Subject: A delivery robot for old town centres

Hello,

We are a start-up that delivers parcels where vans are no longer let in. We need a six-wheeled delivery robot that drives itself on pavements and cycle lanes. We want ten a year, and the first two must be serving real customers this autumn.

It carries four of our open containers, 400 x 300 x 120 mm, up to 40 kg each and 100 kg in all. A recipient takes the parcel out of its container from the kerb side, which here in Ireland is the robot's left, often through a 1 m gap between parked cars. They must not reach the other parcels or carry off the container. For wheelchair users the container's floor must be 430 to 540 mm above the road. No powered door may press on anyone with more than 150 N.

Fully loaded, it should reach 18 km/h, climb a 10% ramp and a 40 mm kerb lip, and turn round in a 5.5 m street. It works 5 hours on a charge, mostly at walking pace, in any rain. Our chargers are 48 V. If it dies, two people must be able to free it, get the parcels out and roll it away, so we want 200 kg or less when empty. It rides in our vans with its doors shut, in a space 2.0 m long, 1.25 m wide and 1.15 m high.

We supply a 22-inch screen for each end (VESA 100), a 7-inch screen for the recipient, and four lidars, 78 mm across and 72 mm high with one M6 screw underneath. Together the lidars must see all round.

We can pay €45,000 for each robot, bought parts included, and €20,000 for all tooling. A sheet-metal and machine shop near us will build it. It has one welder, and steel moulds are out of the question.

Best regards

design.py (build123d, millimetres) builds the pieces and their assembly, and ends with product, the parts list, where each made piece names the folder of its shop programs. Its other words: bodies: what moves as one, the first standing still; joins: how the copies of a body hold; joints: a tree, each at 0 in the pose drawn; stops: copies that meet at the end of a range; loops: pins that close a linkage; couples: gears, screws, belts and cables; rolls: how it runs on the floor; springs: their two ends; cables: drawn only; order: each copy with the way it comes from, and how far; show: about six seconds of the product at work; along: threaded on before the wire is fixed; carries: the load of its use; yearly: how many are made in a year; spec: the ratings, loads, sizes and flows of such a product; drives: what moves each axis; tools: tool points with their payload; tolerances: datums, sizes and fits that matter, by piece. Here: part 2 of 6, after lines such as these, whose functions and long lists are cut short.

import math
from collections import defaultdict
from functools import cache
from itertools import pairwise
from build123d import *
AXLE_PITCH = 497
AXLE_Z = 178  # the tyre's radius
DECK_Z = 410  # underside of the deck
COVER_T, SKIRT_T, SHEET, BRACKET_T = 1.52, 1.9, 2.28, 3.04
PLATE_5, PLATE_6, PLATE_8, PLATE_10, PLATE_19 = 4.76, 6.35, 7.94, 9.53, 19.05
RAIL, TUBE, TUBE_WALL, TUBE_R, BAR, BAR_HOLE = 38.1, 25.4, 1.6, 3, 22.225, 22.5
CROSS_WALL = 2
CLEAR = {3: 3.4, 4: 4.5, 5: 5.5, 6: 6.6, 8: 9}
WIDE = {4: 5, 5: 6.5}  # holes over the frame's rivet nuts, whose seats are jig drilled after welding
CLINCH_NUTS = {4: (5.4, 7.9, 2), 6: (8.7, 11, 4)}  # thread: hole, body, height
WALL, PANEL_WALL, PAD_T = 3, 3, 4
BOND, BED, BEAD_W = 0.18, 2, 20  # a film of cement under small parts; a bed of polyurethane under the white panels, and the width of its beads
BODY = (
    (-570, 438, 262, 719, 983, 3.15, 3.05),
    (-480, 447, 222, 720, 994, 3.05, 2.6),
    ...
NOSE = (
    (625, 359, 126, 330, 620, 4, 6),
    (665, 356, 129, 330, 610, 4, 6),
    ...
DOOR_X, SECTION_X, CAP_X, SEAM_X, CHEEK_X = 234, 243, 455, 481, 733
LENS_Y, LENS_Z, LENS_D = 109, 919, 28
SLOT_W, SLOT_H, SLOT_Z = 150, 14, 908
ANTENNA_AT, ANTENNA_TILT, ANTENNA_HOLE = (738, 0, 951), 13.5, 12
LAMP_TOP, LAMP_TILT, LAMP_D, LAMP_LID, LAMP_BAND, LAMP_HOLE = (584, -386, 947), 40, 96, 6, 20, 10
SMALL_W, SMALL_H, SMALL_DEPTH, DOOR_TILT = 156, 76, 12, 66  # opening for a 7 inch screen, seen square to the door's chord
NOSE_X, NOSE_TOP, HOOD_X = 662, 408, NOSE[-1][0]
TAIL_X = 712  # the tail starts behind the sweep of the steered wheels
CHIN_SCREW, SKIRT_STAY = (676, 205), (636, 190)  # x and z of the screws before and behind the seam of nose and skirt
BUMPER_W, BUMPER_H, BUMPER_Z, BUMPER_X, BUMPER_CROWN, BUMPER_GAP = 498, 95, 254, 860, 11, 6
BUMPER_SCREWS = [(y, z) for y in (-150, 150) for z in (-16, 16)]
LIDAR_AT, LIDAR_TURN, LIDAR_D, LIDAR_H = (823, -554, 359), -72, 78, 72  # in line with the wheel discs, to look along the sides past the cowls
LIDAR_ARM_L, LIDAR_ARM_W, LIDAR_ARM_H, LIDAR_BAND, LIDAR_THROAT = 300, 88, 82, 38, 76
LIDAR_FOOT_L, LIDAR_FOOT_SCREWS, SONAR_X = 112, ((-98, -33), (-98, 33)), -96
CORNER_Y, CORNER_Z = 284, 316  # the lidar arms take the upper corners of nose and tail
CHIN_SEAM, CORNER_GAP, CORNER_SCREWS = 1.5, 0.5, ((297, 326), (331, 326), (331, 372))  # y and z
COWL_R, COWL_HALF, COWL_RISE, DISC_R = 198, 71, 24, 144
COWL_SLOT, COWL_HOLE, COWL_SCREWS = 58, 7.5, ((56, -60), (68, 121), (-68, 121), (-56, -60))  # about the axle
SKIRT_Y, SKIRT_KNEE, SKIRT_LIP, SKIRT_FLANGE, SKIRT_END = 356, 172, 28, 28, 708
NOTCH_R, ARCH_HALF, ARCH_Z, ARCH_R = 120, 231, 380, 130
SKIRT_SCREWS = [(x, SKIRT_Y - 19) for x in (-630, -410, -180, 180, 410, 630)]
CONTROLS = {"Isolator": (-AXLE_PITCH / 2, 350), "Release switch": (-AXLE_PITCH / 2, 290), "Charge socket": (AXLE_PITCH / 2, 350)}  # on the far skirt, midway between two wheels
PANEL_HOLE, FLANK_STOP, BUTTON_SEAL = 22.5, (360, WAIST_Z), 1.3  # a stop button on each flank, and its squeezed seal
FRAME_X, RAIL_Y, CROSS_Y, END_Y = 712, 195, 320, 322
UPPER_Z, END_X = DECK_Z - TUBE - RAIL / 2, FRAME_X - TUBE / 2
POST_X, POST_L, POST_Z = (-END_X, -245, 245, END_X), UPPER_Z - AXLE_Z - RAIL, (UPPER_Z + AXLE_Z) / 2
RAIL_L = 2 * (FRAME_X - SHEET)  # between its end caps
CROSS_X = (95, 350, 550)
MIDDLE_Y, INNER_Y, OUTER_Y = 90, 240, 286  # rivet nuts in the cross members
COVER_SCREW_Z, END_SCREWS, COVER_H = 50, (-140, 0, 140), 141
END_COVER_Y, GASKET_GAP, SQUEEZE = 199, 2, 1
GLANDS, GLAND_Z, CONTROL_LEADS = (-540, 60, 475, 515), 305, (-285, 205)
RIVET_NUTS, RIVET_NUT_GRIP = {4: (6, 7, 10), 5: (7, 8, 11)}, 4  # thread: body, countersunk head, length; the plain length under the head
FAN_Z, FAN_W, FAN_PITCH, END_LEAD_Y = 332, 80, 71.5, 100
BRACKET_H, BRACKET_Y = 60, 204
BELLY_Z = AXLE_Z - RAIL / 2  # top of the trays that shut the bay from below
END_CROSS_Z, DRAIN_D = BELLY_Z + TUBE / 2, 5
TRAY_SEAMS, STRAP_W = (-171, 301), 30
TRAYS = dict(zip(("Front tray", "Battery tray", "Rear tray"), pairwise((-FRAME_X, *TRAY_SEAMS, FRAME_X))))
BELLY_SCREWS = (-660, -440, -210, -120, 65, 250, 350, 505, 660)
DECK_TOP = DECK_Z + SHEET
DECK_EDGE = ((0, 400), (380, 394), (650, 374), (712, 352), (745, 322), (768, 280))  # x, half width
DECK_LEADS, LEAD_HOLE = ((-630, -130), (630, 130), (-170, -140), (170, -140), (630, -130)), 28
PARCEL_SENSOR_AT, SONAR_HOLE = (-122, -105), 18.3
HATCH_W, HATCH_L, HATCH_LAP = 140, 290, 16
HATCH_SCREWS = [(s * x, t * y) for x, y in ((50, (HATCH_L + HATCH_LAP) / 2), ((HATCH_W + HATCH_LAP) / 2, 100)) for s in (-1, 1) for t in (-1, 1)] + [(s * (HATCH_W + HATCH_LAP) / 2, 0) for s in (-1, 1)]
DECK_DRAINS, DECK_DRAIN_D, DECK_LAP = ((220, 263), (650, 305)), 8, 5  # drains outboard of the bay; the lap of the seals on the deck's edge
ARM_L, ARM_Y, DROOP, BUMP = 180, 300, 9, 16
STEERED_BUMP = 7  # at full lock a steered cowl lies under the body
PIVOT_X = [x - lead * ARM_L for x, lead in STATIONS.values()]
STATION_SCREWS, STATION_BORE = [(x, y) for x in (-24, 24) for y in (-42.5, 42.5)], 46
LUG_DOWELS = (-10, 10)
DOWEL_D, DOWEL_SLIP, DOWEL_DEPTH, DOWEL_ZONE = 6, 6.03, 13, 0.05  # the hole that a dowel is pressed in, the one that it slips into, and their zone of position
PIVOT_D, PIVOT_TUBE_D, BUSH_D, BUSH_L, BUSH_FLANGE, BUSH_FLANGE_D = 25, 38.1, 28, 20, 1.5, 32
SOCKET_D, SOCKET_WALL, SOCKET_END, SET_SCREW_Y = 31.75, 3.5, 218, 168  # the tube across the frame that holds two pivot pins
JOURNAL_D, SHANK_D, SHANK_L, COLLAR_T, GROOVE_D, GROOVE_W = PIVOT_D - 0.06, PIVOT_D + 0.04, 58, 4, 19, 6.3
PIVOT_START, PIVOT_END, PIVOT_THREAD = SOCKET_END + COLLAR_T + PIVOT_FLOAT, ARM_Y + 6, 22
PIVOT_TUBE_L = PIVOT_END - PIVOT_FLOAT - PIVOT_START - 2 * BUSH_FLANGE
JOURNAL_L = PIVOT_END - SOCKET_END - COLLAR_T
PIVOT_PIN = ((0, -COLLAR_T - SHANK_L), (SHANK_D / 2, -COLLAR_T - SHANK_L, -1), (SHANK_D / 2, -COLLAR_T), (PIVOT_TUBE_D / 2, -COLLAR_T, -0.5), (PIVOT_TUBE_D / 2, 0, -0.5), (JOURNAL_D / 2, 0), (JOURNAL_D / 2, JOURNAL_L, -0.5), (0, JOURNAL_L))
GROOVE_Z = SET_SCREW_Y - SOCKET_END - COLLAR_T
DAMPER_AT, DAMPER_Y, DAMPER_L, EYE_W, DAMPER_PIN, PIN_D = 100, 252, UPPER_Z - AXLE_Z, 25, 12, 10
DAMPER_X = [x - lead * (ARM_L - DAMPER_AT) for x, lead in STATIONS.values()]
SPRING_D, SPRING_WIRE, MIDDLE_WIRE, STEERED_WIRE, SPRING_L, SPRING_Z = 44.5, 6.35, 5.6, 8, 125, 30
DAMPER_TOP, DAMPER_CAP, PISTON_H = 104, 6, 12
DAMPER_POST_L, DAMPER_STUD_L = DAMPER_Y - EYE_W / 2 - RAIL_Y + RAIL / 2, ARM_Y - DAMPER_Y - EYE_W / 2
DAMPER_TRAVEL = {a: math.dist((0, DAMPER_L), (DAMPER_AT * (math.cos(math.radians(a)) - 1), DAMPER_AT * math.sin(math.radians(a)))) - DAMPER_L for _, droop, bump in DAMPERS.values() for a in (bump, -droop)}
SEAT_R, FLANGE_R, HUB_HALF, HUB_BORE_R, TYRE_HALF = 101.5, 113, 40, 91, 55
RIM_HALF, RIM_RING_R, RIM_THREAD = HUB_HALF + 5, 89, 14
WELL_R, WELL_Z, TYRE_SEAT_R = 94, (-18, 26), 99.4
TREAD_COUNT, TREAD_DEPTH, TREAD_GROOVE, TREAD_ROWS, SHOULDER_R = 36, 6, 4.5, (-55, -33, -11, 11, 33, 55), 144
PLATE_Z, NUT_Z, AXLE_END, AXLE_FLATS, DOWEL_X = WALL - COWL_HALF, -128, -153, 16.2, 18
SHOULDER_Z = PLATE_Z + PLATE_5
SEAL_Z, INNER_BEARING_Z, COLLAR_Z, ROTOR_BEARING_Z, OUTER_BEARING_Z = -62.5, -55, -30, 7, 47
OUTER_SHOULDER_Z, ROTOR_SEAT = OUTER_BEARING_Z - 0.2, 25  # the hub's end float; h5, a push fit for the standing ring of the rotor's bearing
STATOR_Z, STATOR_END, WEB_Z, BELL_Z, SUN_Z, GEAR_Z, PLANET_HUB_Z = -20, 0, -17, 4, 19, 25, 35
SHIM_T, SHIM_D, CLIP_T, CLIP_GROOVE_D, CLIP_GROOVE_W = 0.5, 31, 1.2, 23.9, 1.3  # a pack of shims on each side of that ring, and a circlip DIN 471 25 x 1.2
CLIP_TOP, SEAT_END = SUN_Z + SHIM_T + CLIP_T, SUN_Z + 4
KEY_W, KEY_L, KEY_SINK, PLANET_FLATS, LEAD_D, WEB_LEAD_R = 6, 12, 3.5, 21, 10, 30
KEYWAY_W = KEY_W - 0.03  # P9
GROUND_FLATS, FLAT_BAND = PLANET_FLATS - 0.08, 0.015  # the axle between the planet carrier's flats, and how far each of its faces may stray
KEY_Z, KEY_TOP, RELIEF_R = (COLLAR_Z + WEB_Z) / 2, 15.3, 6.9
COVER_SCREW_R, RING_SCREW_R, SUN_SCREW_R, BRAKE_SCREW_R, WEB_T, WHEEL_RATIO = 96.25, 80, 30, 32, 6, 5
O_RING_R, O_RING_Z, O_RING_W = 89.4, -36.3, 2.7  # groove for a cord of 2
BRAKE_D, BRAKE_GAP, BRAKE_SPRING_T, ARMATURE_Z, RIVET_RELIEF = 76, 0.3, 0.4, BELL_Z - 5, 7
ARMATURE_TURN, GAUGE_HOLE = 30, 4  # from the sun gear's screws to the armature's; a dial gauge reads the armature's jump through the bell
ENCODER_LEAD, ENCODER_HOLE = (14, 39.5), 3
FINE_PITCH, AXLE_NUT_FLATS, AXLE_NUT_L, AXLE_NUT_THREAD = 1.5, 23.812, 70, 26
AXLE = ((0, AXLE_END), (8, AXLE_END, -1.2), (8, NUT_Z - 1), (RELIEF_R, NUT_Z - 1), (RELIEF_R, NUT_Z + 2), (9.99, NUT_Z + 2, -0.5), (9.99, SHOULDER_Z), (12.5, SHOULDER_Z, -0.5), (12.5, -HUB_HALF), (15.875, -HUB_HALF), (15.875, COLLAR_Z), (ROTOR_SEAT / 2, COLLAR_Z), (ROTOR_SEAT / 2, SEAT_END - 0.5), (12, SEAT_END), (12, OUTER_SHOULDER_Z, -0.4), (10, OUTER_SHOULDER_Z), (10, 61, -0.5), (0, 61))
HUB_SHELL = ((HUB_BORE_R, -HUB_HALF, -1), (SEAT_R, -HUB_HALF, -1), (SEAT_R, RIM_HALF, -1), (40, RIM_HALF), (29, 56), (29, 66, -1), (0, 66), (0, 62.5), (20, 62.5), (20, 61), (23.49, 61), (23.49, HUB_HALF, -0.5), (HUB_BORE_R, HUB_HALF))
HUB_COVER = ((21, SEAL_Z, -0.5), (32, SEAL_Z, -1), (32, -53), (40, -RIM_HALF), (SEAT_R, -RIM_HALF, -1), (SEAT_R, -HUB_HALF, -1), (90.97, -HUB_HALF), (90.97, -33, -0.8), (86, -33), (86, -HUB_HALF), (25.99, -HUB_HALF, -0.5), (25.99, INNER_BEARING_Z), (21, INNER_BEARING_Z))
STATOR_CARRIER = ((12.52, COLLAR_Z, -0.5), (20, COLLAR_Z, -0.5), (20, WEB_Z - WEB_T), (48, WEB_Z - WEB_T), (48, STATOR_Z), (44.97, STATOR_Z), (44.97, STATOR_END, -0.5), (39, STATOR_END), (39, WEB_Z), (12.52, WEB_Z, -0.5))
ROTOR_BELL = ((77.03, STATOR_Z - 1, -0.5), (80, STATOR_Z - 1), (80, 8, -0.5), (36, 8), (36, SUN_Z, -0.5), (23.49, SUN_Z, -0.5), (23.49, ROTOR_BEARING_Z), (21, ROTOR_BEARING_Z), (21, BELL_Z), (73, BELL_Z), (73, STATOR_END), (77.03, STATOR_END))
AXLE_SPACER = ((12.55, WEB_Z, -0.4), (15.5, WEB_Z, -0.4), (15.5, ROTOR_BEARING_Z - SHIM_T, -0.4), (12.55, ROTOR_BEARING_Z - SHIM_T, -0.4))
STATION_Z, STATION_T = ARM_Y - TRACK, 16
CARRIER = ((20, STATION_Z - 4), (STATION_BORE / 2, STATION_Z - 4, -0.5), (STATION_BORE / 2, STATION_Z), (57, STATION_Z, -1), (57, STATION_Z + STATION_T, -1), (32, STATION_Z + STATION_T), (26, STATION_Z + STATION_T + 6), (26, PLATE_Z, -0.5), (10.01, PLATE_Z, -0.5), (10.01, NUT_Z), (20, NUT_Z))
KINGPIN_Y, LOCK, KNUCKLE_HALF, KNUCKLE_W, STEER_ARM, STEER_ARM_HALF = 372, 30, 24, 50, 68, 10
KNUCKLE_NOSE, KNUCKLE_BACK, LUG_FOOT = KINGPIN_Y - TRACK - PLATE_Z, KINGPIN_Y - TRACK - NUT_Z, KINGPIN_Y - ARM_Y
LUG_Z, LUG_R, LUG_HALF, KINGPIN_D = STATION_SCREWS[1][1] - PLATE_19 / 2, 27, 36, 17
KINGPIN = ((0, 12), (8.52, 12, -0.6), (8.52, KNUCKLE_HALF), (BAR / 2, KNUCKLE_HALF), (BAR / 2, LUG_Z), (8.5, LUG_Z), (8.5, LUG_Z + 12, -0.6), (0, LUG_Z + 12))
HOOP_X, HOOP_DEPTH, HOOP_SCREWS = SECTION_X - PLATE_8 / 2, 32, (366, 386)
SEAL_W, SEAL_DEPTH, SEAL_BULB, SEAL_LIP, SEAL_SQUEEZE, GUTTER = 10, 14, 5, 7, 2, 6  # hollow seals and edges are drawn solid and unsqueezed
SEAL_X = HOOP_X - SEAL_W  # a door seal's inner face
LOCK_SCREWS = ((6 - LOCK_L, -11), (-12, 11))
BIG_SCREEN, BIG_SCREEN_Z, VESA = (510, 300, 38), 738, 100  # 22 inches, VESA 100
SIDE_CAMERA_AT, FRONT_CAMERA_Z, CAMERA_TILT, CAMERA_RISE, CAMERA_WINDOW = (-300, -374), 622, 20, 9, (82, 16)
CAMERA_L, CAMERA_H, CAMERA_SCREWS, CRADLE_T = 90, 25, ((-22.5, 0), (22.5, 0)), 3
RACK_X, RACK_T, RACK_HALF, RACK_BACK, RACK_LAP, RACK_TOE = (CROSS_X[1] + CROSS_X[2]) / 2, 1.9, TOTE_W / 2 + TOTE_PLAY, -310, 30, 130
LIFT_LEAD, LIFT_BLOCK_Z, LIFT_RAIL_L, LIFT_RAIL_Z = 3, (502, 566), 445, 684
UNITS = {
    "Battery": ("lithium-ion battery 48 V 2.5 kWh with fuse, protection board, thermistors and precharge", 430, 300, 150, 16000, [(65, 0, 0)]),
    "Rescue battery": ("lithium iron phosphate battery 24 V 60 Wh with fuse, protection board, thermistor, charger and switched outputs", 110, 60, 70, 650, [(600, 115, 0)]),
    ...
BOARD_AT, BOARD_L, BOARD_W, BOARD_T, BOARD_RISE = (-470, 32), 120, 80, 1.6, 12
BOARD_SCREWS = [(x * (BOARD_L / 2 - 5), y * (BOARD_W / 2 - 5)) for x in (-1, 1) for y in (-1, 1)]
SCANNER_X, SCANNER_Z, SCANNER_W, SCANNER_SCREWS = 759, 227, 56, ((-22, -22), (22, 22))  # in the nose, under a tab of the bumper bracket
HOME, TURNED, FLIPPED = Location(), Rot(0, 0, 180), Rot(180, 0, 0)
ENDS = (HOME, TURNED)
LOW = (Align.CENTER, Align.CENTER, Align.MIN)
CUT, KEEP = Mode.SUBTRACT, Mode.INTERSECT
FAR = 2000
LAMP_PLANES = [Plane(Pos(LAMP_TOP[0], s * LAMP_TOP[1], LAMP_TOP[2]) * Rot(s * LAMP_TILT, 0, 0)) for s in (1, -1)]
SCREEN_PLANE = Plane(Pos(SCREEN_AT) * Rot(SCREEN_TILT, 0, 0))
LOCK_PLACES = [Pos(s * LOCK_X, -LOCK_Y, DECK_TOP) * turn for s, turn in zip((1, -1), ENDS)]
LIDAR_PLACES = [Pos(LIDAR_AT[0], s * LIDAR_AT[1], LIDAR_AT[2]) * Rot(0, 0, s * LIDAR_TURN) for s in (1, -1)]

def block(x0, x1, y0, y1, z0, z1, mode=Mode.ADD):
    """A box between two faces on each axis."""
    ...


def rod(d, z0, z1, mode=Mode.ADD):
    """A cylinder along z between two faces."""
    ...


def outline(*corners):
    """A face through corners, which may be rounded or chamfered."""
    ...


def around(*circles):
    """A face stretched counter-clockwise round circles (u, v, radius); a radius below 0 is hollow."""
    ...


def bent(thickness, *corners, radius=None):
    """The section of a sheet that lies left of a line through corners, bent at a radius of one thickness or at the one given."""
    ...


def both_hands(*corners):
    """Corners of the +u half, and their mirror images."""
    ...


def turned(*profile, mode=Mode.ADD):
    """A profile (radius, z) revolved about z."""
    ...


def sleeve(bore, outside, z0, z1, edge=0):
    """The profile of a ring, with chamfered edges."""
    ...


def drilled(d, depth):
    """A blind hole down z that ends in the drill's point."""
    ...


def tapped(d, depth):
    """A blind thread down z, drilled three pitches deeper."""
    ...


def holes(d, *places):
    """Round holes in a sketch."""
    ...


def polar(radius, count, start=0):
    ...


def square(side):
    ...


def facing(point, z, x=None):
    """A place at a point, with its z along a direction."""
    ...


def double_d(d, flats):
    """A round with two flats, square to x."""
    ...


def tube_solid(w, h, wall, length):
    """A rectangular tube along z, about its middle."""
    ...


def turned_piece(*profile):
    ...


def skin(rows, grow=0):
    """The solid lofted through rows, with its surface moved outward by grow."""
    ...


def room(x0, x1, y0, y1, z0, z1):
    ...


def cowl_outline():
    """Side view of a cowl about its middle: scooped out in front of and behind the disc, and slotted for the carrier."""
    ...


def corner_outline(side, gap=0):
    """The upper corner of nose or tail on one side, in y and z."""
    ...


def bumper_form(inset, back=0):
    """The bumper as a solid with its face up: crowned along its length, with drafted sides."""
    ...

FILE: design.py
def cowl_form(inset, back=0):
    """Half a cowl as a solid with its flat side up: a round shoulder on a short drafted skirt."""
    draft, shoulder = math.radians(3), 62
    at = lambda angle: (COWL_R - 0.4 - shoulder + (shoulder - inset) * math.cos(angle), COWL_HALF - shoulder + (shoulder - inset) * math.sin(angle))
    r, z = at(draft)
    with BuildPart() as form:
        with BuildSketch(Plane.XZ):
            with BuildLine():
                Polyline(at(math.pi / 2), (0, COWL_HALF - inset), (0, -back), (r + (z + back) * math.tan(draft), -back), (r, z))
                ThreePointArc((r, z), at(math.pi / 4), at(math.pi / 2))
            make_face()
        revolve(axis=Axis.Z)
    return form.part


def make_cowl_half():
    with BuildPart() as half:
        add(cowl_form(0))
        add(cowl_form(WALL, 5), mode=CUT)
        with BuildSketch(Plane.XY.offset(BOND / 2)):
            add(cowl_outline())
            with Locations(*[(x, y - COWL_RISE) for x, y in COWL_SCREWS]):
                Circle(COWL_HOLE / 2, mode=CUT)
        extrude(amount=COWL_HALF + 1, mode=KEEP)
    return half.part


def make_disc():
    with BuildPart() as disc:
        Cylinder(DISC_R, WALL, align=LOW)
    return disc.part


# ---------------------------------------------------------------- fittings of the skin
def skirt(controls):
    """A side skirt of the -y side, notched for two wheel carriers and arched over the steered wheel."""
    face, top = -SKIRT_Y, DECK_Z
    with BuildPart() as side:
        with BuildSketch(Plane.YZ.offset(-NOSE_X + 0.5)):
            add(bent(SKIRT_T, (face + SKIRT_FLANGE, top), (face, top), (face, SKIRT_KNEE), (face + SKIRT_LIP, SKIRT_KNEE - SKIRT_LIP)))
        extrude(amount=NOSE_X - 0.5 + SKIRT_END)
        with BuildSketch(Plane.XZ):
            with Locations((-AXLE_PITCH, 0), (0, 0)):
                SlotCenterToCenter(2 * (AXLE_Z + COWL_RISE), 2 * NOTCH_R, rotation=90)
            with Locations((AXLE_PITCH, 0)):
                add(outline(*both_hands((ARCH_HALF, 0), (ARCH_HALF, ARCH_Z, ARCH_R))))
            with Locations((-SKIRT_STAY[0], SKIRT_STAY[1])):
                Circle(CLEAR[5] / 2)
            for place in controls:
                with Locations(place):
                    Circle(PANEL_HOLE / 2)
        extrude(amount=SKIRT_Y + 1, mode=CUT)
        with Locations(*[(x, -y, top) for x, y in SKIRT_SCREWS]):
            rod(CLINCH_NUTS[4][0], 0, -SKIRT_T, CUT)
    return side.part


def make_left_skirt():
    return skirt([])


def make_right_skirt():
    return mirror(skirt(CONTROLS.values()), Plane.XZ)


def make_bumper_pad():
    """The switch pad behind a bumper's cover, on its own base"""
    with BuildPart() as pad:
        add(bumper_form(WALL + BOND, BUMPER_GAP))
        block(-BUMPER_W / 2 + 14, BUMPER_W / 2 - 14, -34, 34, -BUMPER_GAP, 80, KEEP)
        with Locations(*BUMPER_SCREWS):
            rod(CLEAR[6], -BUMPER_GAP, 80, CUT)
            rod(13, 4 - BUMPER_GAP, 80, CUT)
    return pad.part


def lidar_outline(back, grow=0):
    half = LIDAR_ARM_W / 2 + grow
    return outline((-back, -half), (half, -half, half), (half, half, half), (-back, half))


@cache
def make_lidar_arm():
    """A fork for the lidar on a corner of the chassis; the lidar goes in from below."""
    place, top, gap = LIDAR_PLACES[0], LIDAR_ARM_H / 2, CORNER_GAP
    under = SHEET - top
    with BuildPart() as arm:
        with BuildSketch(Plane(place).offset(under)):
            add(lidar_outline(LIDAR_ARM_L))
        extrude(amount=top - under)
        chamfer(arm.faces().sort_by(Axis.Z)[-1].edges(), 1.5)
        with BuildSketch(Plane(place * Rot(90, 0, 0))):
            with Locations((100 - LIDAR_THROAT, 0)):
                SlotOverall(200, LIDAR_BAND)
        extrude(amount=LIDAR_ARM_W, both=True, mode=CUT)
        with BuildSketch(Plane.YZ.offset(TAIL_X + gap)):
            add(corner_outline(-1, gap))
        corner = extrude(amount=200, mode=Mode.PRIVATE)
        add(corner, mode=KEEP)
        add(skin(NOSE) & (corner & room(0, FAR, -FAR, 0, 0, NOSE_TOP)))
        with Locations(place):
            rod(LIDAR_D + 1, -top, under + LIDAR_H + gap, CUT)
            block(-LIDAR_FOOT_L + 4, -LIDAR_THROAT - 6, -20, 20, -top, 26, CUT)  # room for the sonar and the plugs
            block(-LIDAR_FOOT_L + 4, 0, -19, 19, -top, under + 14, CUT)  # way of the lidar's lead
            block(-140, -50, 27, LIDAR_ARM_W, -LIDAR_BAND / 2, LIDAR_BAND / 2, CUT)  # frees the view across the robot's end
            with Locations(*LIDAR_FOOT_SCREWS):
                rod(6, -top, under + 10, CUT)
        hollows = room(-LIDAR_ARM_L, -LIDAR_THROAT - 6, -20, 20, -26, 26), room(-250, -150, -34, 34, -26, 30)  # for the leads, and to save weight
        add([(place * hollow) & room(TAIL_X + 16, FAR, -FAR, 0, 0, FAR) for hollow in hollows], mode=CUT)
        block(TAIL_X + 5, TAIL_X + 30, -CORNER_Y - 38, 0, LIDAR_AT[2] - 20, LIDAR_AT[2] + 20, CUT)
        with Locations(*[facing((TAIL_X + gap, -y, z), (1, 0, 0)) for y, z in CORNER_SCREWS]):
            rod(6, 0, 12, CUT)  # for inserts M5
    return arm.part


def make_mirrored_lidar_arm():
    return mirror(make_lidar_arm(), Plane.XZ)


def make_lidar_foot():
    with BuildPart() as foot:
        with BuildSketch():
            add(lidar_outline(LIDAR_FOOT_L))
            holes(CLEAR[6], (0, 0))
            holes(CLEAR[5], *LIDAR_FOOT_SCREWS)
            holes(SONAR_HOLE, (SONAR_X, 0))
        extrude(amount=SHEET)
    return foot.part


def make_lidar():
    with BuildPart() as lidar:
        turned((0, 0), (LIDAR_D / 2, 0, -1), (LIDAR_D / 2, LIDAR_H, -1), (0, LIDAR_H))
        rod(6, 0, 12, CUT)
    return lidar.part


def make_sonar():
    return turned_piece((0, -SHEET), (9, -SHEET), (9, 0), (11, 0), (11, 3), (9, 3), (9, 24), (0, 24))


@cache
def make_lamp_base():
    """A lamp's foot, hollowed to the cap's shoulder."""
    top = -LAMP_LID - LAMP_BAND
    with BuildPart() as base:
        with Locations(LAMP_PLANES[0]):
            turned(*sleeve(LAMP_HOLE, LAMP_D + 4, top - 30, top, 1))
            turned(*sleeve(LAMP_D - 12, LAMP_D - 8 - 2 * BOND, top - 1, top + 3))
        add(skin(BODY, BOND), mode=CUT)
    return base.part


def make_mirrored_lamp_base():
    return mirror(make_lamp_base(), Plane.XZ)


def make_lamp_lens():
    return turned_piece(*sleeve(LAMP_D - 8, LAMP_D - 2, -LAMP_LID - LAMP_BAND, -LAMP_LID))


def make_lamp_lid():
    r, spigot = LAMP_D / 2, LAMP_D / 2 - 4 - BOND
    return turned_piece((0, 0), (r, 0, -1.2), (r, -LAMP_LID), (spigot, -LAMP_LID), (spigot, -LAMP_LID - 3, -0.5), (spigot - 3, -LAMP_LID - 3), (spigot - 3, -3), (0, -3))


def make_lamp_ring():
    return turned_piece(*sleeve(40, 72, -LAMP_LID - LAMP_BAND, -LAMP_LID - 6))


def make_antenna():
    stud = ANTENNA_HOLE / 2 - BOND
    return turned_piece((0, -12), (stud, -12), (stud, 0.1), (17, 0.1), (17, 24, 11), (0, 24))


def make_round_camera():
    r = LENS_D / 2 - BOND
    return turned_piece((0, 0), (r, 0), (r, 35, 2), (r - 4, 35), (r - 5, 32), (0, 32))


def make_forward_camera():
    with BuildPart() as camera:
        block(-88, 88, -13, 13, 0, 28)
        with BuildSketch():
            SlotOverall(SLOT_W - 2 * BOND, SLOT_H - 2 * BOND)
        extrude(amount=58)
    return camera.part


def camera_seat():
    return Pos(0, 0, CAMERA_RISE) * Rot(-CAMERA_TILT, 0, 0)


def make_camera_mount():
    """A wedge round the camera's window, with a cradle that takes the two screws in its back"""
    back, side = CAMERA_H + CRADLE_T, -CAMERA_H / 2 - 0.3
    with BuildPart() as mount:
        with BuildSketch():
            RectangleRounded(CAMERA_WINDOW[0] + 16, CAMERA_WINDOW[1] + 14, 3)
            RectangleRounded(*CAMERA_WINDOW, 3, mode=CUT)
        extrude(amount=2 * CAMERA_RISE)
        split(bisect_by=Plane(camera_seat()).offset(-0.3), keep=Keep.BOTTOM)
        with Locations(camera_seat()):
            block(-30, 30, side - CRADLE_T, side, -8, back)
            block(-30, 30, side, 7, CAMERA_H, back)
            with Locations(*CAMERA_SCREWS):
                rod(CLEAR[3], CAMERA_H, back, CUT)
    return mount.part


def make_depth_camera():
    with BuildPart() as camera:
        with BuildSketch():
            RectangleRounded(CAMERA_L, CAMERA_H, 8)
        extrude(amount=CAMERA_H)
        with Locations(*CAMERA_SCREWS):
            rod(3, CAMERA_H - 4, CAMERA_H, CUT)
    return camera.part


def make_screen_frame():
    """Between the door's curved inside and the flat 7 inch screen"""
    with BuildPart() as frame:
        with BuildSketch(SCREEN_PLANE.offset(-SMALL_DEPTH)):
            RectangleRounded(SMALL_W + 28, 124, 6)
            RectangleRounded(SMALL_W + 2, 98, 4, mode=CUT)
        extrude(amount=30)
        add(skin(BODY, BED - BOND), mode=KEEP)
    return frame.part


def make_small_screen():
    with BuildPart() as screen:
        block(-88, 88, -56, 56, -SMALL_DEPTH - 9, -SMALL_DEPTH)
        block(-50, 50, -30, 30, -SMALL_DEPTH - 18, -SMALL_DEPTH)
    return screen.part


def make_big_screen():
    w, h, depth = BIG_SCREEN
    with BuildPart() as screen:
        block(-w / 2, w / 2, -h / 2, h / 2, depth - 16, depth)
        block(-150, 150, -100, 100, 0, depth)
        with Locations(*square(VESA)):
            rod(4, 0, 8, CUT)
    return screen.part


# ---------------------------------------------------------------- frame
def nut_seats(piece):
    """Thread and place of each rivet nut in a thin-walled tube."""
    top = lambda *ys: [(5, Pos(0, s * y, TUBE / 2)) for y in ys for s in (-1, 1)]
    side = lambda *ys: [(4, facing((TUBE / 2, y, 0), (1, 0, 0))) for y in ys]
    return {
        "Lower rail": [(4, Pos(x, 0, -RAIL / 2) * FLIPPED) for x in BELLY_SCREWS],
        "Post": side(-COVER_SCREW_Z, COVER_SCREW_Z),
        "End cross": side(*END_SCREWS),
        "Cross member": top(MIDDLE_Y, INNER_Y, OUTER_Y),
        "End member": top(MIDDLE_Y, INNER_Y) + side(*END_SCREWS),
        "Mast": [(4, facing((0, 0, LIFT_RAIL_Z + z), (0, -1, 0))) for z in guide_screws(LIFT_RAIL_L)],
    }[piece]


def nut_holes(seats):
    for d, seat in seats:
        body, head, length = RIVET_NUTS[d]
        with Locations(seat):
            CounterSinkHole(body / 2, head / 2, length, 90)


def make_lower_rail():
    with BuildPart() as rail:
        add(Rot(0, 90, 0) * tube_solid(RAIL, RAIL, TUBE_WALL, RAIL_L))
        with Locations(*[facing((x, 0, 0), (0, 1, 0)) for x in PIVOT_X]):
            rod(math.ceil(SOCKET_D), -RAIL, RAIL, CUT)
        nut_holes(nut_seats("Lower rail"))
    return rail.part


def make_upper_rail():
    with BuildPart() as rail:
        add(Rot(0, 90, 0) * tube_solid(RAIL, RAIL, TUBE_WALL, RAIL_L))
        with Locations(*[facing((x, 0, 0), (0, 1, 0)) for x in DAMPER_X]):
            rod(BAR_HOLE, -RAIL, RAIL, CUT)
    return rail.part


def make_rail_cap():
    with BuildPart() as cap:
        with BuildSketch():
            RectangleRounded(RAIL, RAIL, TUBE_R)
        extrude(amount=SHEET)
    return cap.part


def make_tube_plug():
    inside = TUBE - 2 * CROSS_WALL + 0.04  # its ribs aren't drawn
    with BuildPart() as plug_piece:
        with BuildSketch():
            RectangleRounded(TUBE, TUBE, TUBE_R)
        extrude(amount=2.5)
        with BuildSketch():
            RectangleRounded(inside, inside, TUBE_R - CROSS_WALL)
            Rectangle(inside - 4, inside - 4, mode=CUT)
        extrude(amount=-12)
    return plug_piece.part


def member(length, wall, seats=(), side=TUBE):
    """A square tube along y."""
    with BuildPart() as piece:
        add(Rot(90, 0, 0) * tube_solid(side, side, wall, length))
        nut_holes(seats)
    return piece.part


def make_post():
    return member(POST_L, TUBE_WALL, nut_seats("Post"))


def make_end_cross():
    return member(2 * RAIL_Y - RAIL, TUBE_WALL, nut_seats("End cross"))


def make_cross_member():
    return member(2 * CROSS_Y, CROSS_WALL, nut_seats("Cross member"))


def make_end_member():
    return member(2 * END_Y, CROSS_WALL, nut_seats("End member"))


def set_screw_seats():
    return [facing((SOCKET_D / 2, 0, s * SET_SCREW_Y), (1, 0, 0)) for s in (-1, 1)]


def make_pivot_socket():
    """Welded through both lower rails, and then reamed for two pivot pins."""
    with BuildPart() as socket_tube:
        turned(*sleeve(SOCKET_D - 2 * SOCKET_WALL, SOCKET_D, -SOCKET_END, SOCKET_END))
        with Locations(HOME, FLIPPED):
            rod(PIVOT_D, SOCKET_END - SHANK_L - 4, SOCKET_END, CUT)
        with Locations(*set_screw_seats()):
            rod(6, 0, -SOCKET_D / 2, CUT)
    return socket_tube.part


def make_pivot_pin():
    """Its collar and end face alone set the arm's float. A set screw in its groove locks it; its thread draws it out for renewal."""
    with BuildPart() as pin:
        turned(*PIVOT_PIN)
        turned(*sleeve(GROOVE_D, PIVOT_TUBE_D, GROOVE_Z - GROOVE_W / 2, GROOVE_Z + GROOVE_W / 2), mode=CUT)
        with Locations((0, 0, JOURNAL_L)):
            tapped(12, PIVOT_THREAD)
    return pin.part


def stud_profile(length):
    pin = DAMPER_PIN / 2 - 0.02
    return (0, -length), (BAR / 2, -length, -0.5), (BAR / 2, 0, -0.5), (pin, 0), (pin, EYE_W, -0.5), (0, EYE_W)


def stud(length):
    """A round boss that ends in the pin for a damper's eye."""
    with BuildPart() as boss:
        turned(*stud_profile(length))
        with Locations((0, 0, EYE_W)):
            tapped(6, 13)
    return boss.part


def make_damper_post():
    return stud(DAMPER_POST_L)


def make_damper_stud():
    return stud(DAMPER_STUD_L)


def make_bumper_bracket():
    half, x = BRACKET_Y, HOOD_X - WALL
    with BuildPart() as bracket:
        with BuildSketch():
            add(bent(BRACKET_T, (FRAME_X, -half), (x, -half), (x, half), (FRAME_X, half)))
        extrude(amount=BRACKET_H / 2, both=True)
        with Locations(Plane.YZ.offset(x)):
            rod(12, 0, -BRACKET_T, CUT)
            with Locations(*BUMPER_SCREWS):
                rod(CLINCH_NUTS[6][0], 0, -BRACKET_T, CUT)
    return bracket.part


def make_scanner_tab():
    half = SCANNER_W / 2 + 4
    with BuildPart() as tab:
        with BuildSketch():
            root = HOOD_X - WALL - BRACKET_T - SCANNER_X
            add(outline((-half, -half, 5), (root, -half), (root, half), (-half, half, 5)))
            holes(4, *SCANNER_SCREWS)
        extrude(amount=PLATE_5)
    return tab.part


def make_seam_strap():
    """Between the lower rails, over the seam of two trays."""
    with BuildPart() as strap:
        with BuildSketch():
            Rectangle(STRAP_W, 2 * RAIL_Y - RAIL)
        extrude(amount=SHEET)
    return strap.part


def make_corner_bracket():
    """Hangs from the end of an end member, and carries a lidar arm."""
    (inner, low), _, (outer, _) = CORNER_SCREWS
    top = DECK_Z - TUBE
    with BuildPart() as bracket:
        with BuildSketch():
            add(outline((inner - 10, low - 10, 6), (outer + 9, low - 10, 6), (outer + 9, top, 6), (inner - 30, top)))
            holes(CLEAR[5], *CORNER_SCREWS)
        extrude(amount=PLATE_6 / 2, both=True)
    return bracket.part


def side_cover(grommets):
    with BuildPart() as cover:
        with BuildSketch():
            RectangleRounded(2 * FRAME_X, COVER_H, 3)
            holes(WIDE[4], *[(x, s * COVER_SCREW_Z) for x in POST_X for s in (-1, 1)])
            holes(16.3, *[(x, GLAND_Z - POST_Z) for x in GLANDS])
            for x in grommets:
                holes(LEAD_HOLE, (x, GLAND_Z - POST_Z))
        extrude(amount=COVER_T)
    return cover.part


def make_left_cover():
    return side_cover([])


def make_right_cover():
    return side_cover(CONTROL_LEADS)


def make_cover_seal():
    """Along x, on a long edge of a side cover; its lip is pressed on the rail."""
    lip = (POST_L - COVER_H) / 2 + SQUEEZE
    with BuildPart() as seal:
        with BuildSketch(Plane.YZ):
            add(outline((-COVER_T, 0), (0, 0), (0, -8), (3, -8, 1), (3, lip, 1), (-COVER_T, lip)))
        extrude(amount=FRAME_X, both=True)
    return seal.part


def make_deck_seal():
    """Shuts the slot between an upper rail and the deck, which squeezes its free 36 to 25.4; drawn nearly as squeezed"""
    with BuildPart() as seal:
        with BuildSketch():
            add(outline(*both_hands((END_X - TUBE / 2, UPPER_Z), (END_X - TUBE / 2, DECK_Z + SEAL_SQUEEZE))))
            with Locations(*[(s * x, DECK_Z) for x in CROSS_X for s in (-1, 1)]):
                Rectangle(TUBE - SQUEEZE, 2 * TUBE - SQUEEZE, mode=CUT)
        extrude(amount=10)
    return seal.part


def end_cover_screws():
    return [(y, z) for y in END_SCREWS for z in (END_CROSS_Z, DECK_Z - TUBE / 2)]


def make_end_cover():
    """Its folded edges keep the gasket pressed on the posts."""
    with BuildPart() as cover:
        with BuildSketch(Plane.XZ.offset(1 - DECK_Z)):
            add(bent(COVER_T, *both_hands((-END_COVER_Y, 12), (-END_COVER_Y, 0))))
        extrude(amount=DECK_Z - BELLY_Z - 2)
        with BuildSketch():
            for d, places in ((WIDE[4], end_cover_screws()), (CLEAR[4], [(u, FAN_Z + v) for u, v in square(FAN_PITCH)]), (FAN_W - 4, [(0, FAN_Z)]), (LEAD_HOLE, [(-END_LEAD_Y, FAN_Z), (END_LEAD_Y, FAN_Z)])):
                with Locations(*places):
                    Circle(d / 2)
        extrude(amount=COVER_T, mode=CUT)
    return cover.part


def make_end_gasket():
    half, height = END_COVER_Y - 2 * COVER_T, DECK_Z - BELLY_Z
    with BuildPart() as gasket:
        with BuildSketch():
            with Locations((0, BELLY_Z + height / 2)):
                Rectangle(2 * half, height - 2 * TUBE_R)
                Rectangle(2 * half - 24, height - 2 * (TUBE - TUBE_R), mode=CUT)
            holes(WIDE[4], *end_cover_screws())
        extrude(amount=-GASKET_GAP - SQUEEZE)
    return gasket.part


def unit_screws(name):
    """Size and places of the tapped feet of a unit on a tray."""
    _, length, width, *_ = UNITS[name]
    d, inset = (6, 25) if name == "Battery" else (4, 10)
    corners = [(x * (length / 2 - inset), y * (width / 2 - inset)) for x, y in square(2)]
    return d, corners if length >= 140 else corners[::3]


def unit_places(name):
    return [Pos(x, y, BELLY_Z) * Rot(0, 0, turn) for x, y, turn in UNITS[name][-1]]


def make_tray(name):
    """A third of the bay's floor, lapped on rails and straps, with a drain in each corner."""
    x0, x1 = TRAYS[name]
    with BuildPart() as tray:
        with BuildSketch():
            with Locations(((x0 + x1) / 2, 0)):
                RectangleRounded(x1 - x0 - 1, 2 * RAIL_Y + RAIL, 3)
            holes(WIDE[4], *[(x, s * RAIL_Y) for x in BELLY_SCREWS for s in (-1, 1)])
            holes(DRAIN_D, *[(x, s * (RAIL_Y - RAIL / 2 - DRAIN_D)) for x in (x0 + STRAP_W, x1 - STRAP_W) for s in (-1, 1)])
            holes(4.2, *[(BOARD_AT[0] + x, BOARD_AT[1] + y) for x, y in BOARD_SCREWS])  # for standoffs M3
            for unit in UNITS:
                d, feet = unit_screws(unit)
                holes(CLEAR[d], *[tuple((place * Pos(foot)).position)[:2] for place in unit_places(unit) for foot in feet])
        extrude(amount=-SHEET)
    return tray.part


def deck_outline():
    edge = [*[(-x, y, 30) for x, y in DECK_EDGE[:0:-1]], *[(x, y, 30) for x, y in DECK_EDGE]]
    return outline(*edge, *[(-x, -y, r) for x, y, r in edge])


def lock_screws():
    return [end * place * Pos(screw) for end in ENDS for place in LOCK_PLACES for screw in LOCK_SCREWS]


def make_deck():
    crossing = lambda xs, ys: [(s * x, t * y) for x in xs for y in ys for s, t in square(2)]
    with BuildPart() as deck:
        with BuildSketch():
            add(deck_outline())
            holes(WIDE[5], *crossing(CROSS_X, [MIDDLE_Y, INNER_Y, OUTER_Y]), *crossing([END_X], [MIDDLE_Y, INNER_Y]))
            holes(CLEAR[4], *crossing([SECTION_X], HOOP_SCREWS), *[(x, s * y) for x, y in SKIRT_SCREWS for s in (-1, 1)])
            holes(LEAD_HOLE, *DECK_LEADS)
            holes(SONAR_HOLE, PARCEL_SENSOR_AT)
            holes(CLINCH_NUTS[4][0], *[(s * RACK_X + x, y) for x, y in HATCH_SCREWS for s in (-1, 1)], *[tuple(screw.position)[:2] for screw in lock_screws()])
            holes(DECK_DRAIN_D, *[place for x, y in DECK_DRAINS for place in crossing([x], [y])])
            with Locations((-RACK_X, 0), (RACK_X, 0)):
                RectangleRounded(HATCH_W, HATCH_L, 10, mode=CUT)
            with Locations(*[end * Pos(SIDE_CAMERA_AT) for end in ENDS]):
                RectangleRounded(*CAMERA_WINDOW, 3, mode=CUT)
        extrude(amount=SHEET)
    return deck.part


def make_hatch():
    """Under each rack: over the fuse box and contactors at the rear, over the computer and vehicle board at the front."""
    with BuildPart() as lid:
        with BuildSketch():
            RectangleRounded(HATCH_W + 2 * HATCH_LAP, HATCH_L + 2 * HATCH_LAP, 8)
            holes(CLEAR[4], *HATCH_SCREWS)
        extrude(amount=COVER_T)
    return lid.part


def make_hatch_gasket():
    with BuildPart() as gasket:
        with BuildSketch():
            RectangleRounded(HATCH_W + 2 * HATCH_LAP, HATCH_L + 2 * HATCH_LAP, 8)
            RectangleRounded(HATCH_W, HATCH_L, 10, mode=CUT)
            holes(CLEAR[4], *HATCH_SCREWS)
        extrude(amount=-GASKET_GAP - SQUEEZE)
    return gasket.part


def deck_edging(height, *spans):
    """A seal on the deck's edge. Over each span (x0, x1, y1, grow) it reaches into the shell whose inside lies at grow."""
    with BuildPart() as seal:
        add([skin(BODY, grow + SEAL_SQUEEZE) & room(x0, x1, -FAR, y1, DECK_Z, DECK_TOP + height) for x0, x1, y1, grow in spans])
        for inset, top in ((0, SHEET), (DECK_LAP, SHEET + height)):
            with BuildSketch(Plane.XY.offset(DECK_Z)):
                add(Face(deck_outline().outer_wire().offset_2d(-inset)) if inset else deck_outline())
            extrude(amount=top, mode=CUT)
    return seal.part


def make_sill_seal():
    return deck_edging(10, (-SEAL_X, SEAL_X, 0, BED))


def make_hood_seal():
    return deck_edging(4, (HOOP_X + PLATE_8, CAP_X, FAR, BED), (CAP_X, FAR, FAR, -WALL))

# ---------------------------------------------------------------- suspension
def make_swing_arm():
    """Along x from its pivot; z = 0 is its outer face. Of high-strength plate, as a kerb twists it hard."""
    x, y = STATION_SCREWS[-1]
    with BuildPart() as arm:
        with BuildSketch():
            add(around((0, 0, 30), (ARM_L - x, -y, 13), (ARM_L + x, -y, 13), (ARM_L + x, y, 13), (ARM_L - x, y, 13)))
            holes(PIVOT_TUBE_D + 0.3, (0, 0))
            holes(BAR_HOLE, (DAMPER_AT, 0))
            holes(STATION_BORE + 0.3, (ARM_L, 0))
            holes(CLEAR[8], *[(ARM_L + u, v) for u, v in STATION_SCREWS])
            holes(DOWEL_SLIP, *[(ARM_L + u, v) for u in LUG_DOWELS for v in (-y, y)])
        extrude(amount=-PLATE_10)
    return arm.part


def nipple_seat():
    return facing((-PIVOT_TUBE_D / 2, 0, PIVOT_TUBE_L / 2), (-1, 0, 0))


def make_pivot_tube():
    """The room between its two bushes holds grease."""
    with BuildPart() as tube:
        turned(*sleeve(BUSH_D, PIVOT_TUBE_D, 0, PIVOT_TUBE_L, 0.5))
        with Locations(nipple_seat()):
            rod(6, 0, -PIVOT_TUBE_D / 2, CUT)
    return tube.part


def make_grease_nipple():
    with BuildPart() as nipple:
        turned((0, -5), (3, -5, -0.5), (3, 3), (2.2, 5), (2.2, 6.5), (3.25, 8.2, 1), (2, 10.5), (0, 10.5))
        add(make_nut(6, 7, 3))
    return nipple.part


def make_pivot_bush():
    return turned_piece((PIVOT_D / 2, BUSH_FLANGE), (BUSH_FLANGE_D / 2, BUSH_FLANGE), (BUSH_FLANGE_D / 2, 0), (BUSH_D / 2 + 0.02, 0), (BUSH_D / 2 + 0.02, -BUSH_L, -0.4), (PIVOT_D / 2, -BUSH_L))


def eye(z, width, d, pin=PIN_D):
    """A pin's eye along y."""
    with Locations(facing((0, 0, z), (0, 1, 0))):
        rod(d, -width / 2 + 0.1, width / 2 - 0.1)
        rod(pin + 0.06, -width, width, CUT)


def make_damper_body(droop=DROOP, bump=BUMP):
    floor, top = DAMPER_TOP - DAMPER_TRAVEL[-droop] - PISTON_H + DAMPER_TRAVEL[bump], DAMPER_TOP + DAMPER_CAP
    with BuildPart() as body:
        turned((0, 7), (8, 7), (8, 16), (23, SPRING_Z - 6), (23, SPRING_Z), (14, SPRING_Z), (14, top), (5.04, top), (5.04, DAMPER_TOP), (11, DAMPER_TOP), (11, floor), (0, floor))
        eye(0, EYE_W, 24, DAMPER_PIN)
    return body.part


def make_damper_rod(droop=DROOP):
    piston, seat = DAMPER_TOP - DAMPER_TRAVEL[-droop], SPRING_Z + SPRING_L
    with BuildPart() as piece:
        turned((0, piston - PISTON_H), (10.96, piston - PISTON_H), (10.96, piston), (5, piston), (5, seat), (23, seat), (23, seat + 6), (8, DAMPER_L - 16), (8, DAMPER_L - 7), (0, DAMPER_L - 7))
        eye(DAMPER_L, EYE_W, 24, DAMPER_PIN)
    return piece.part


def make_damper_spring(wire):
    return turned_piece(*sleeve(SPRING_D - 2 * wire, SPRING_D, 0, SPRING_L))


def make_bump_stop():
    """Clipped on the rod of a steered wheel's damper."""
    return turned_piece(*sleeve(10, 26, DAMPER_TOP + DAMPER_CAP - DAMPER_TRAVEL[STEERED_BUMP], SPRING_Z + SPRING_L))


def dowel_holes(place):
    with Locations(place):
        with Locations((-DOWEL_X, 0), (DOWEL_X, 0)):
            drilled(DOWEL_D, DOWEL_DEPTH)


def make_wheel_carrier():
    with BuildPart() as carrier:
        turned(*CARRIER)
        with Locations(*STATION_SCREWS):
            rod(8, STATION_Z, STATION_Z + STATION_T, CUT)
        dowel_holes(Pos(0, 0, PLATE_Z))
    return carrier.part


# ---------------------------------------------------------------- wheel drive
def make_tyre():
    """Solid microcellular polyurethane, 6.4 litres, with five rows of blocks and ribbed shoulders."""
    side = [(TYRE_SEAT_R, RIM_HALF), (FLANGE_R + 1, RIM_HALF), (FLANGE_R + 12, TYRE_HALF, 20), (AXLE_Z - 8, TYRE_HALF, 22), (AXLE_Z, 12, 60)]
    with BuildPart() as tyre:
        turned(*side, *[(c[0], -c[1], *c[2:]) for c in side[::-1]])
        floors = [AXLE_Z - TREAD_DEPTH - drop for drop in (11, 2, 0, 2, 11)]
        grooves = []
        for row, (z0, z1) in enumerate(zip(TREAD_ROWS, TREAD_ROWS[1:])):
            cut = Pos(floors[row], 0, (z0 + z1) / 2) * Rot(25 if row % 2 else -25, 0, 0) * room(0, 20, -TREAD_GROOVE / 2, TREAD_GROOVE / 2, -12.5, 12.5)
            grooves += [Rot(0, 0, 360 * (k + (row + 1) / 2) / TREAD_COUNT) * cut for k in range(TREAD_COUNT)]
        rib = Pos(SHOULDER_R, 0, TYRE_HALF - 1) * Rot(0, 12, 0) * room(0, 20, -TREAD_GROOVE / 2, TREAD_GROOVE / 2, 0, 10)
        grooves += [side * Rot(0, 0, 180 * k / TREAD_COUNT) * rib for k in range(2 * TREAD_COUNT) for side in (HOME, FLIPPED)]
        for z in TREAD_ROWS[1:-1]:
            turned(*sleeve(2 * (AXLE_Z - TREAD_DEPTH - 3), 2 * AXLE_Z + 2, z - TREAD_GROOVE / 2, z + TREAD_GROOVE / 2), mode=CUT)
        add(grooves, mode=CUT)
    return tyre.part


def make_axle():
    with BuildPart() as axle:
        turned(*AXLE)
        turned(*sleeve(CLIP_GROOVE_D, 2 * ROTOR_SEAT, CLIP_TOP - CLIP_GROOVE_W, CLIP_TOP), mode=CUT)
        with Locations(HOME, TURNED):
            block(AXLE_FLATS / 2, 20, -20, 20, AXLE_END, SHOULDER_Z, CUT)
            block(GROUND_FLATS / 2, 20, -20, 20, PLANET_HUB_Z, OUTER_BEARING_Z, CUT)
        with BuildSketch(Plane.YZ.offset(12.5 - KEY_SINK)):
            with Locations((0, KEY_Z)):
                SlotOverall(KEY_L, KEYWAY_W, rotation=90)
        extrude(amount=KEY_W, mode=CUT)
        with Locations(Pos(0, 0, AXLE_END) * FLIPPED):
            drilled(LEAD_D, COLLAR_Z - AXLE_END)
        with Locations(facing((0, 0, (COLLAR_Z - HUB_HALF) / 2), (0, 1, 0))):
            rod(8, 0, 20, CUT)  # the leads come out through the collar; the resin that seals the bore round them isn't drawn
    return axle.part


def make_axle_nut():
    """Long enough to stand out of a wheel carrier, where an open spanner turns it with the leads in place."""
    with BuildPart() as nut:
        add(make_nut(16 - FINE_PITCH, AXLE_NUT_FLATS, AXLE_NUT_L))
        rod(16, 0, AXLE_NUT_THREAD, CUT)
    return nut.part


def make_key():
    with BuildPart() as key:
        with BuildSketch(Plane.YZ):
            SlotOverall(KEY_L, KEY_W, rotation=90)
        extrude(amount=KEY_W)
    return key.part


def brake_screws():
    return polar(BRAKE_SCREW_R, 3, 30)


def make_stator_carrier():
    with BuildPart() as carrier:
        turned(*STATOR_CARRIER)
        block(0, KEY_TOP, -KEY_W / 2 - 0.02, KEY_W / 2 + 0.02, COLLAR_Z, WEB_Z, CUT)
        with Locations((0, WEB_LEAD_R)):
            rod(LEAD_D, COLLAR_Z, WEB_Z, CUT)
        with Locations(ENCODER_LEAD):
            rod(ENCODER_HOLE, COLLAR_Z, STATOR_END, CUT)
        with Locations(*brake_screws()):
            rod(CLEAR[4], COLLAR_Z, WEB_Z, CUT)
    return carrier.part


def make_axle_spacer():
    return turned_piece(*AXLE_SPACER)


def make_circlip():
    with BuildPart() as clip:
        with BuildSketch():
            Circle(SHIM_D / 2)
            holes(CLIP_GROOVE_D, (0, 0))
            with Locations((SHIM_D / 2, 0)):
                Rectangle(SHIM_D / 2, 3, mode=CUT)
        extrude(amount=CLIP_T)
    return clip.part


def armature_screws():
    return polar(SUN_SCREW_R, 3, ARMATURE_TURN)


def armature_rivets():
    return polar(SUN_SCREW_R, 3, ARMATURE_TURN + 60)


def make_rotor_bell():
    with BuildPart() as bell:
        turned(*ROTOR_BELL)
        with Locations(*polar(SUN_SCREW_R, 3), *armature_screws()):
            rod(4, BELL_Z, SUN_Z, CUT)
        with Locations(*[Pos(x, y, BELL_Z) * FLIPPED for x, y in armature_rivets()]):
            drilled(RIVET_RELIEF, 2)  # for the heads of the brake's rivets
            rod(GAUGE_HOLE, 0, BELL_Z - SUN_Z, CUT)
    return bell.part


def make_hub_shell():
    with BuildPart() as shell_piece:
        turned(*HUB_SHELL)
        turned(*sleeve(2 * WELL_R, 2 * SEAT_R + 2, *WELL_Z), mode=CUT)
        with Locations(*polar(RING_SCREW_R, 3)):
            rod(CLEAR[5], HUB_HALF, 50, CUT)
        with Locations(*[Pos(x, y) * face for x, y in polar(COVER_SCREW_R, 6) for face in (Pos(0, 0, -HUB_HALF) * FLIPPED, Pos(0, 0, RIM_HALF))]):
            tapped(5, RIM_THREAD)
    return shell_piece.part


def make_hub_cover():
    with BuildPart() as cover:
        turned(*HUB_COVER)
        turned(*sleeve(2 * O_RING_R, 2 * HUB_BORE_R, O_RING_Z - O_RING_W / 2, O_RING_Z + O_RING_W / 2), mode=CUT)
        with Locations(*polar(COVER_SCREW_R, 6)):
            rod(CLEAR[5], -50, -HUB_HALF, CUT)
    return cover.part


def make_rim_ring():
    """The tyre's flange. With the outer one off, the tyre is pressed off the shut motor."""
    with BuildPart() as flange:
        with BuildSketch():
            Circle(FLANGE_R)
            holes(2 * RIM_RING_R, (0, 0))
            holes(CLEAR[5], *polar(COVER_SCREW_R, 6))
        extrude(amount=BRACKET_T)
    return flange.part


def make_torque_plate():
    """Keys the axle's flats to the carrier's dowels, and carries the cowl on four arms."""
    with BuildPart() as plate:
        with BuildSketch(Plane.XY.offset(PLATE_Z)):
            Circle(DOWEL_X + 8)
            for screw in COWL_SCREWS:
                add(around((0, 0, 8), (*screw, 9)))
            add(double_d(20.3, AXLE_FLATS + 0.3), mode=CUT)
            holes(DOWEL_SLIP, (-DOWEL_X, 0), (DOWEL_X, 0))
            holes(5, *COWL_SCREWS)
        extrude(amount=PLATE_5)
    return plate.part


def make_stator():
    with BuildPart() as stator:
        turned(*sleeve(90, 140, STATOR_Z, STATOR_END, 0.4))
        with PolarLocations(0, 24):
            block(56, 72, -1.5, 1.5, STATOR_Z, STATOR_END, CUT)
    return stator.part


def make_rotor():
    return turned_piece(*sleeve(141.4, 154, STATOR_Z, STATOR_END, 0.4))


def make_brake_magnet():
    with BuildPart() as magnet:
        turned(*sleeve(40, BRAKE_D, WEB_Z, ARMATURE_Z - BRAKE_GAP))
        with Locations(*brake_screws()):
            rod(4, WEB_Z, WEB_Z + 8, CUT)
    return magnet.part


def make_brake_armature():
    """Free of the screws, whose heads lie in its three holes."""
    with BuildPart() as armature:
        turned(*sleeve(40, BRAKE_D, ARMATURE_Z, BELL_Z - BRAKE_SPRING_T))
        with Locations(*armature_screws()):
            rod(9, ARMATURE_Z, BELL_Z, CUT)
    return armature.part


def make_brake_spring():
    """The diaphragm on which the armature jumps its gap: screwed to the bell at three points, and riveted to the armature between them."""
    with BuildPart() as spring:
        with BuildSketch(Plane.XY.offset(BELL_Z)):
            Circle(BRAKE_D / 2 - 1)
            holes(46, (0, 0))
            holes(CLEAR[4], *armature_screws())
        extrude(amount=-BRAKE_SPRING_T)
        with Locations(*armature_rivets()):
            rod(RIVET_RELIEF - 2, BELL_Z, BELL_Z + 1.2)
    return spring.part


def make_encoder_head():
    return turned_piece(*sleeve(80, 96, STATOR_END, STATOR_END + 2))


def make_encoder_ring():
    return turned_piece(*sleeve(80, 96, BELL_Z - 1.5, BELL_Z))


def make_sun_gear():
    with BuildPart() as sun:
        turned((12.75, CLIP_TOP + 0.8), (19, CLIP_TOP + 0.8), (19, SUN_Z), (36.02, SUN_Z), (36.02, SUN_Z - 2), (39, SUN_Z - 2), (39, GEAR_Z - 0.5), (16.8, GEAR_Z - 0.5), (16.8, PLANET_HUB_Z - 0.5), (12.75, PLANET_HUB_Z - 0.5))
        with Locations(*[Pos(x, y, GEAR_Z - 0.5) for x, y in polar(SUN_SCREW_R, 3)]):
            CounterSinkHole(CLEAR[4] / 2, HEADS["Countersunk"][4][0] / 2, GEAR_Z - SUN_Z, 90)
    return sun.part


def make_planet_carrier():
    with BuildPart() as carrier:
        turned((0, PLANET_HUB_Z), (64, PLANET_HUB_Z), (64, HUB_HALF - 1), (14, HUB_HALF - 1), (14, OUTER_SHOULDER_Z), (0, OUTER_SHOULDER_Z))
        with Locations(*polar(51, 3, 60)):
            rod(67.6, GEAR_Z, PLANET_HUB_Z - 0.5)
            rod(16, GEAR_Z, PLANET_HUB_Z)
        with Locations(*polar(SUN_SCREW_R, 3)):
            rod(10, PLANET_HUB_Z, HUB_HALF, CUT)  # the sun gear's screws go in between the planets
        extrude(Pos(0, 0, PLANET_HUB_Z) * double_d(24.04, PLANET_FLATS + 0.04), 20, dir=(0, 0, 1), mode=CUT)
    return carrier.part


def make_ring_gear():
    r = HUB_BORE_R - 0.03
    with BuildPart() as gear:
        turned((39.5, GEAR_Z - 2), (r, GEAR_Z - 2), (r, HUB_HALF, -0.5), (72, HUB_HALF), (72, PLANET_HUB_Z), (85, PLANET_HUB_Z), (85, GEAR_Z - 0.5), (39.5, GEAR_Z - 0.5))
        with Locations(*polar(RING_SCREW_R, 3)):
            rod(5, PLANET_HUB_Z, HUB_HALF, CUT)
    return gear.part


def make_hub_seal():
    return turned_piece((13, 1), (14, 1), (15, 0), (21.1, 0), (21.1, 7), (19, 7), (19, 2), (15, 2), (15, 6), (13, 6), (12.1, 4.5))


def make_o_ring(bore):
    with BuildPart() as seal:
        Torus(bore / 2 + 1, 1)
    return seal.part


# ---------------------------------------------------------------- steering
def knuckle_outline(arm):
    half = KNUCKLE_W / 2
    finger = [(half, -13, 7), (STEER_ARM + 11, -11, 10), (STEER_ARM + 11, 11, 10), (half, 13, 7)] if arm else []
    back = (half, KNUCKLE_BACK)
    return outline((-half, KNUCKLE_NOSE, 2), (half, KNUCKLE_NOSE, 2), *finger, back if arm else (*back, 2), (-half, KNUCKLE_BACK, 2))


def make_knuckle():
    with BuildPart() as knuckle:
        with BuildSketch():
            add(knuckle_outline(arm=False))
        extrude(amount=KNUCKLE_HALF, both=True)
        with BuildSketch():
            add(knuckle_outline(arm=True))
        extrude(amount=STEER_ARM_HALF, both=True)
        rod(KINGPIN_D, -KNUCKLE_HALF, KNUCKLE_HALF, CUT)
        with Locations((STEER_ARM, 0)):
            rod(8, -KNUCKLE_HALF, KNUCKLE_HALF, CUT)
        nose = Plane.XZ.offset(-KNUCKLE_NOSE).location
        with Locations(nose):
            rod(20.02, 0, KNUCKLE_NOSE - KNUCKLE_BACK, CUT)
        dowel_holes(nose)
    return knuckle.part


def make_kingpin():
    return turned_piece(*KINGPIN)
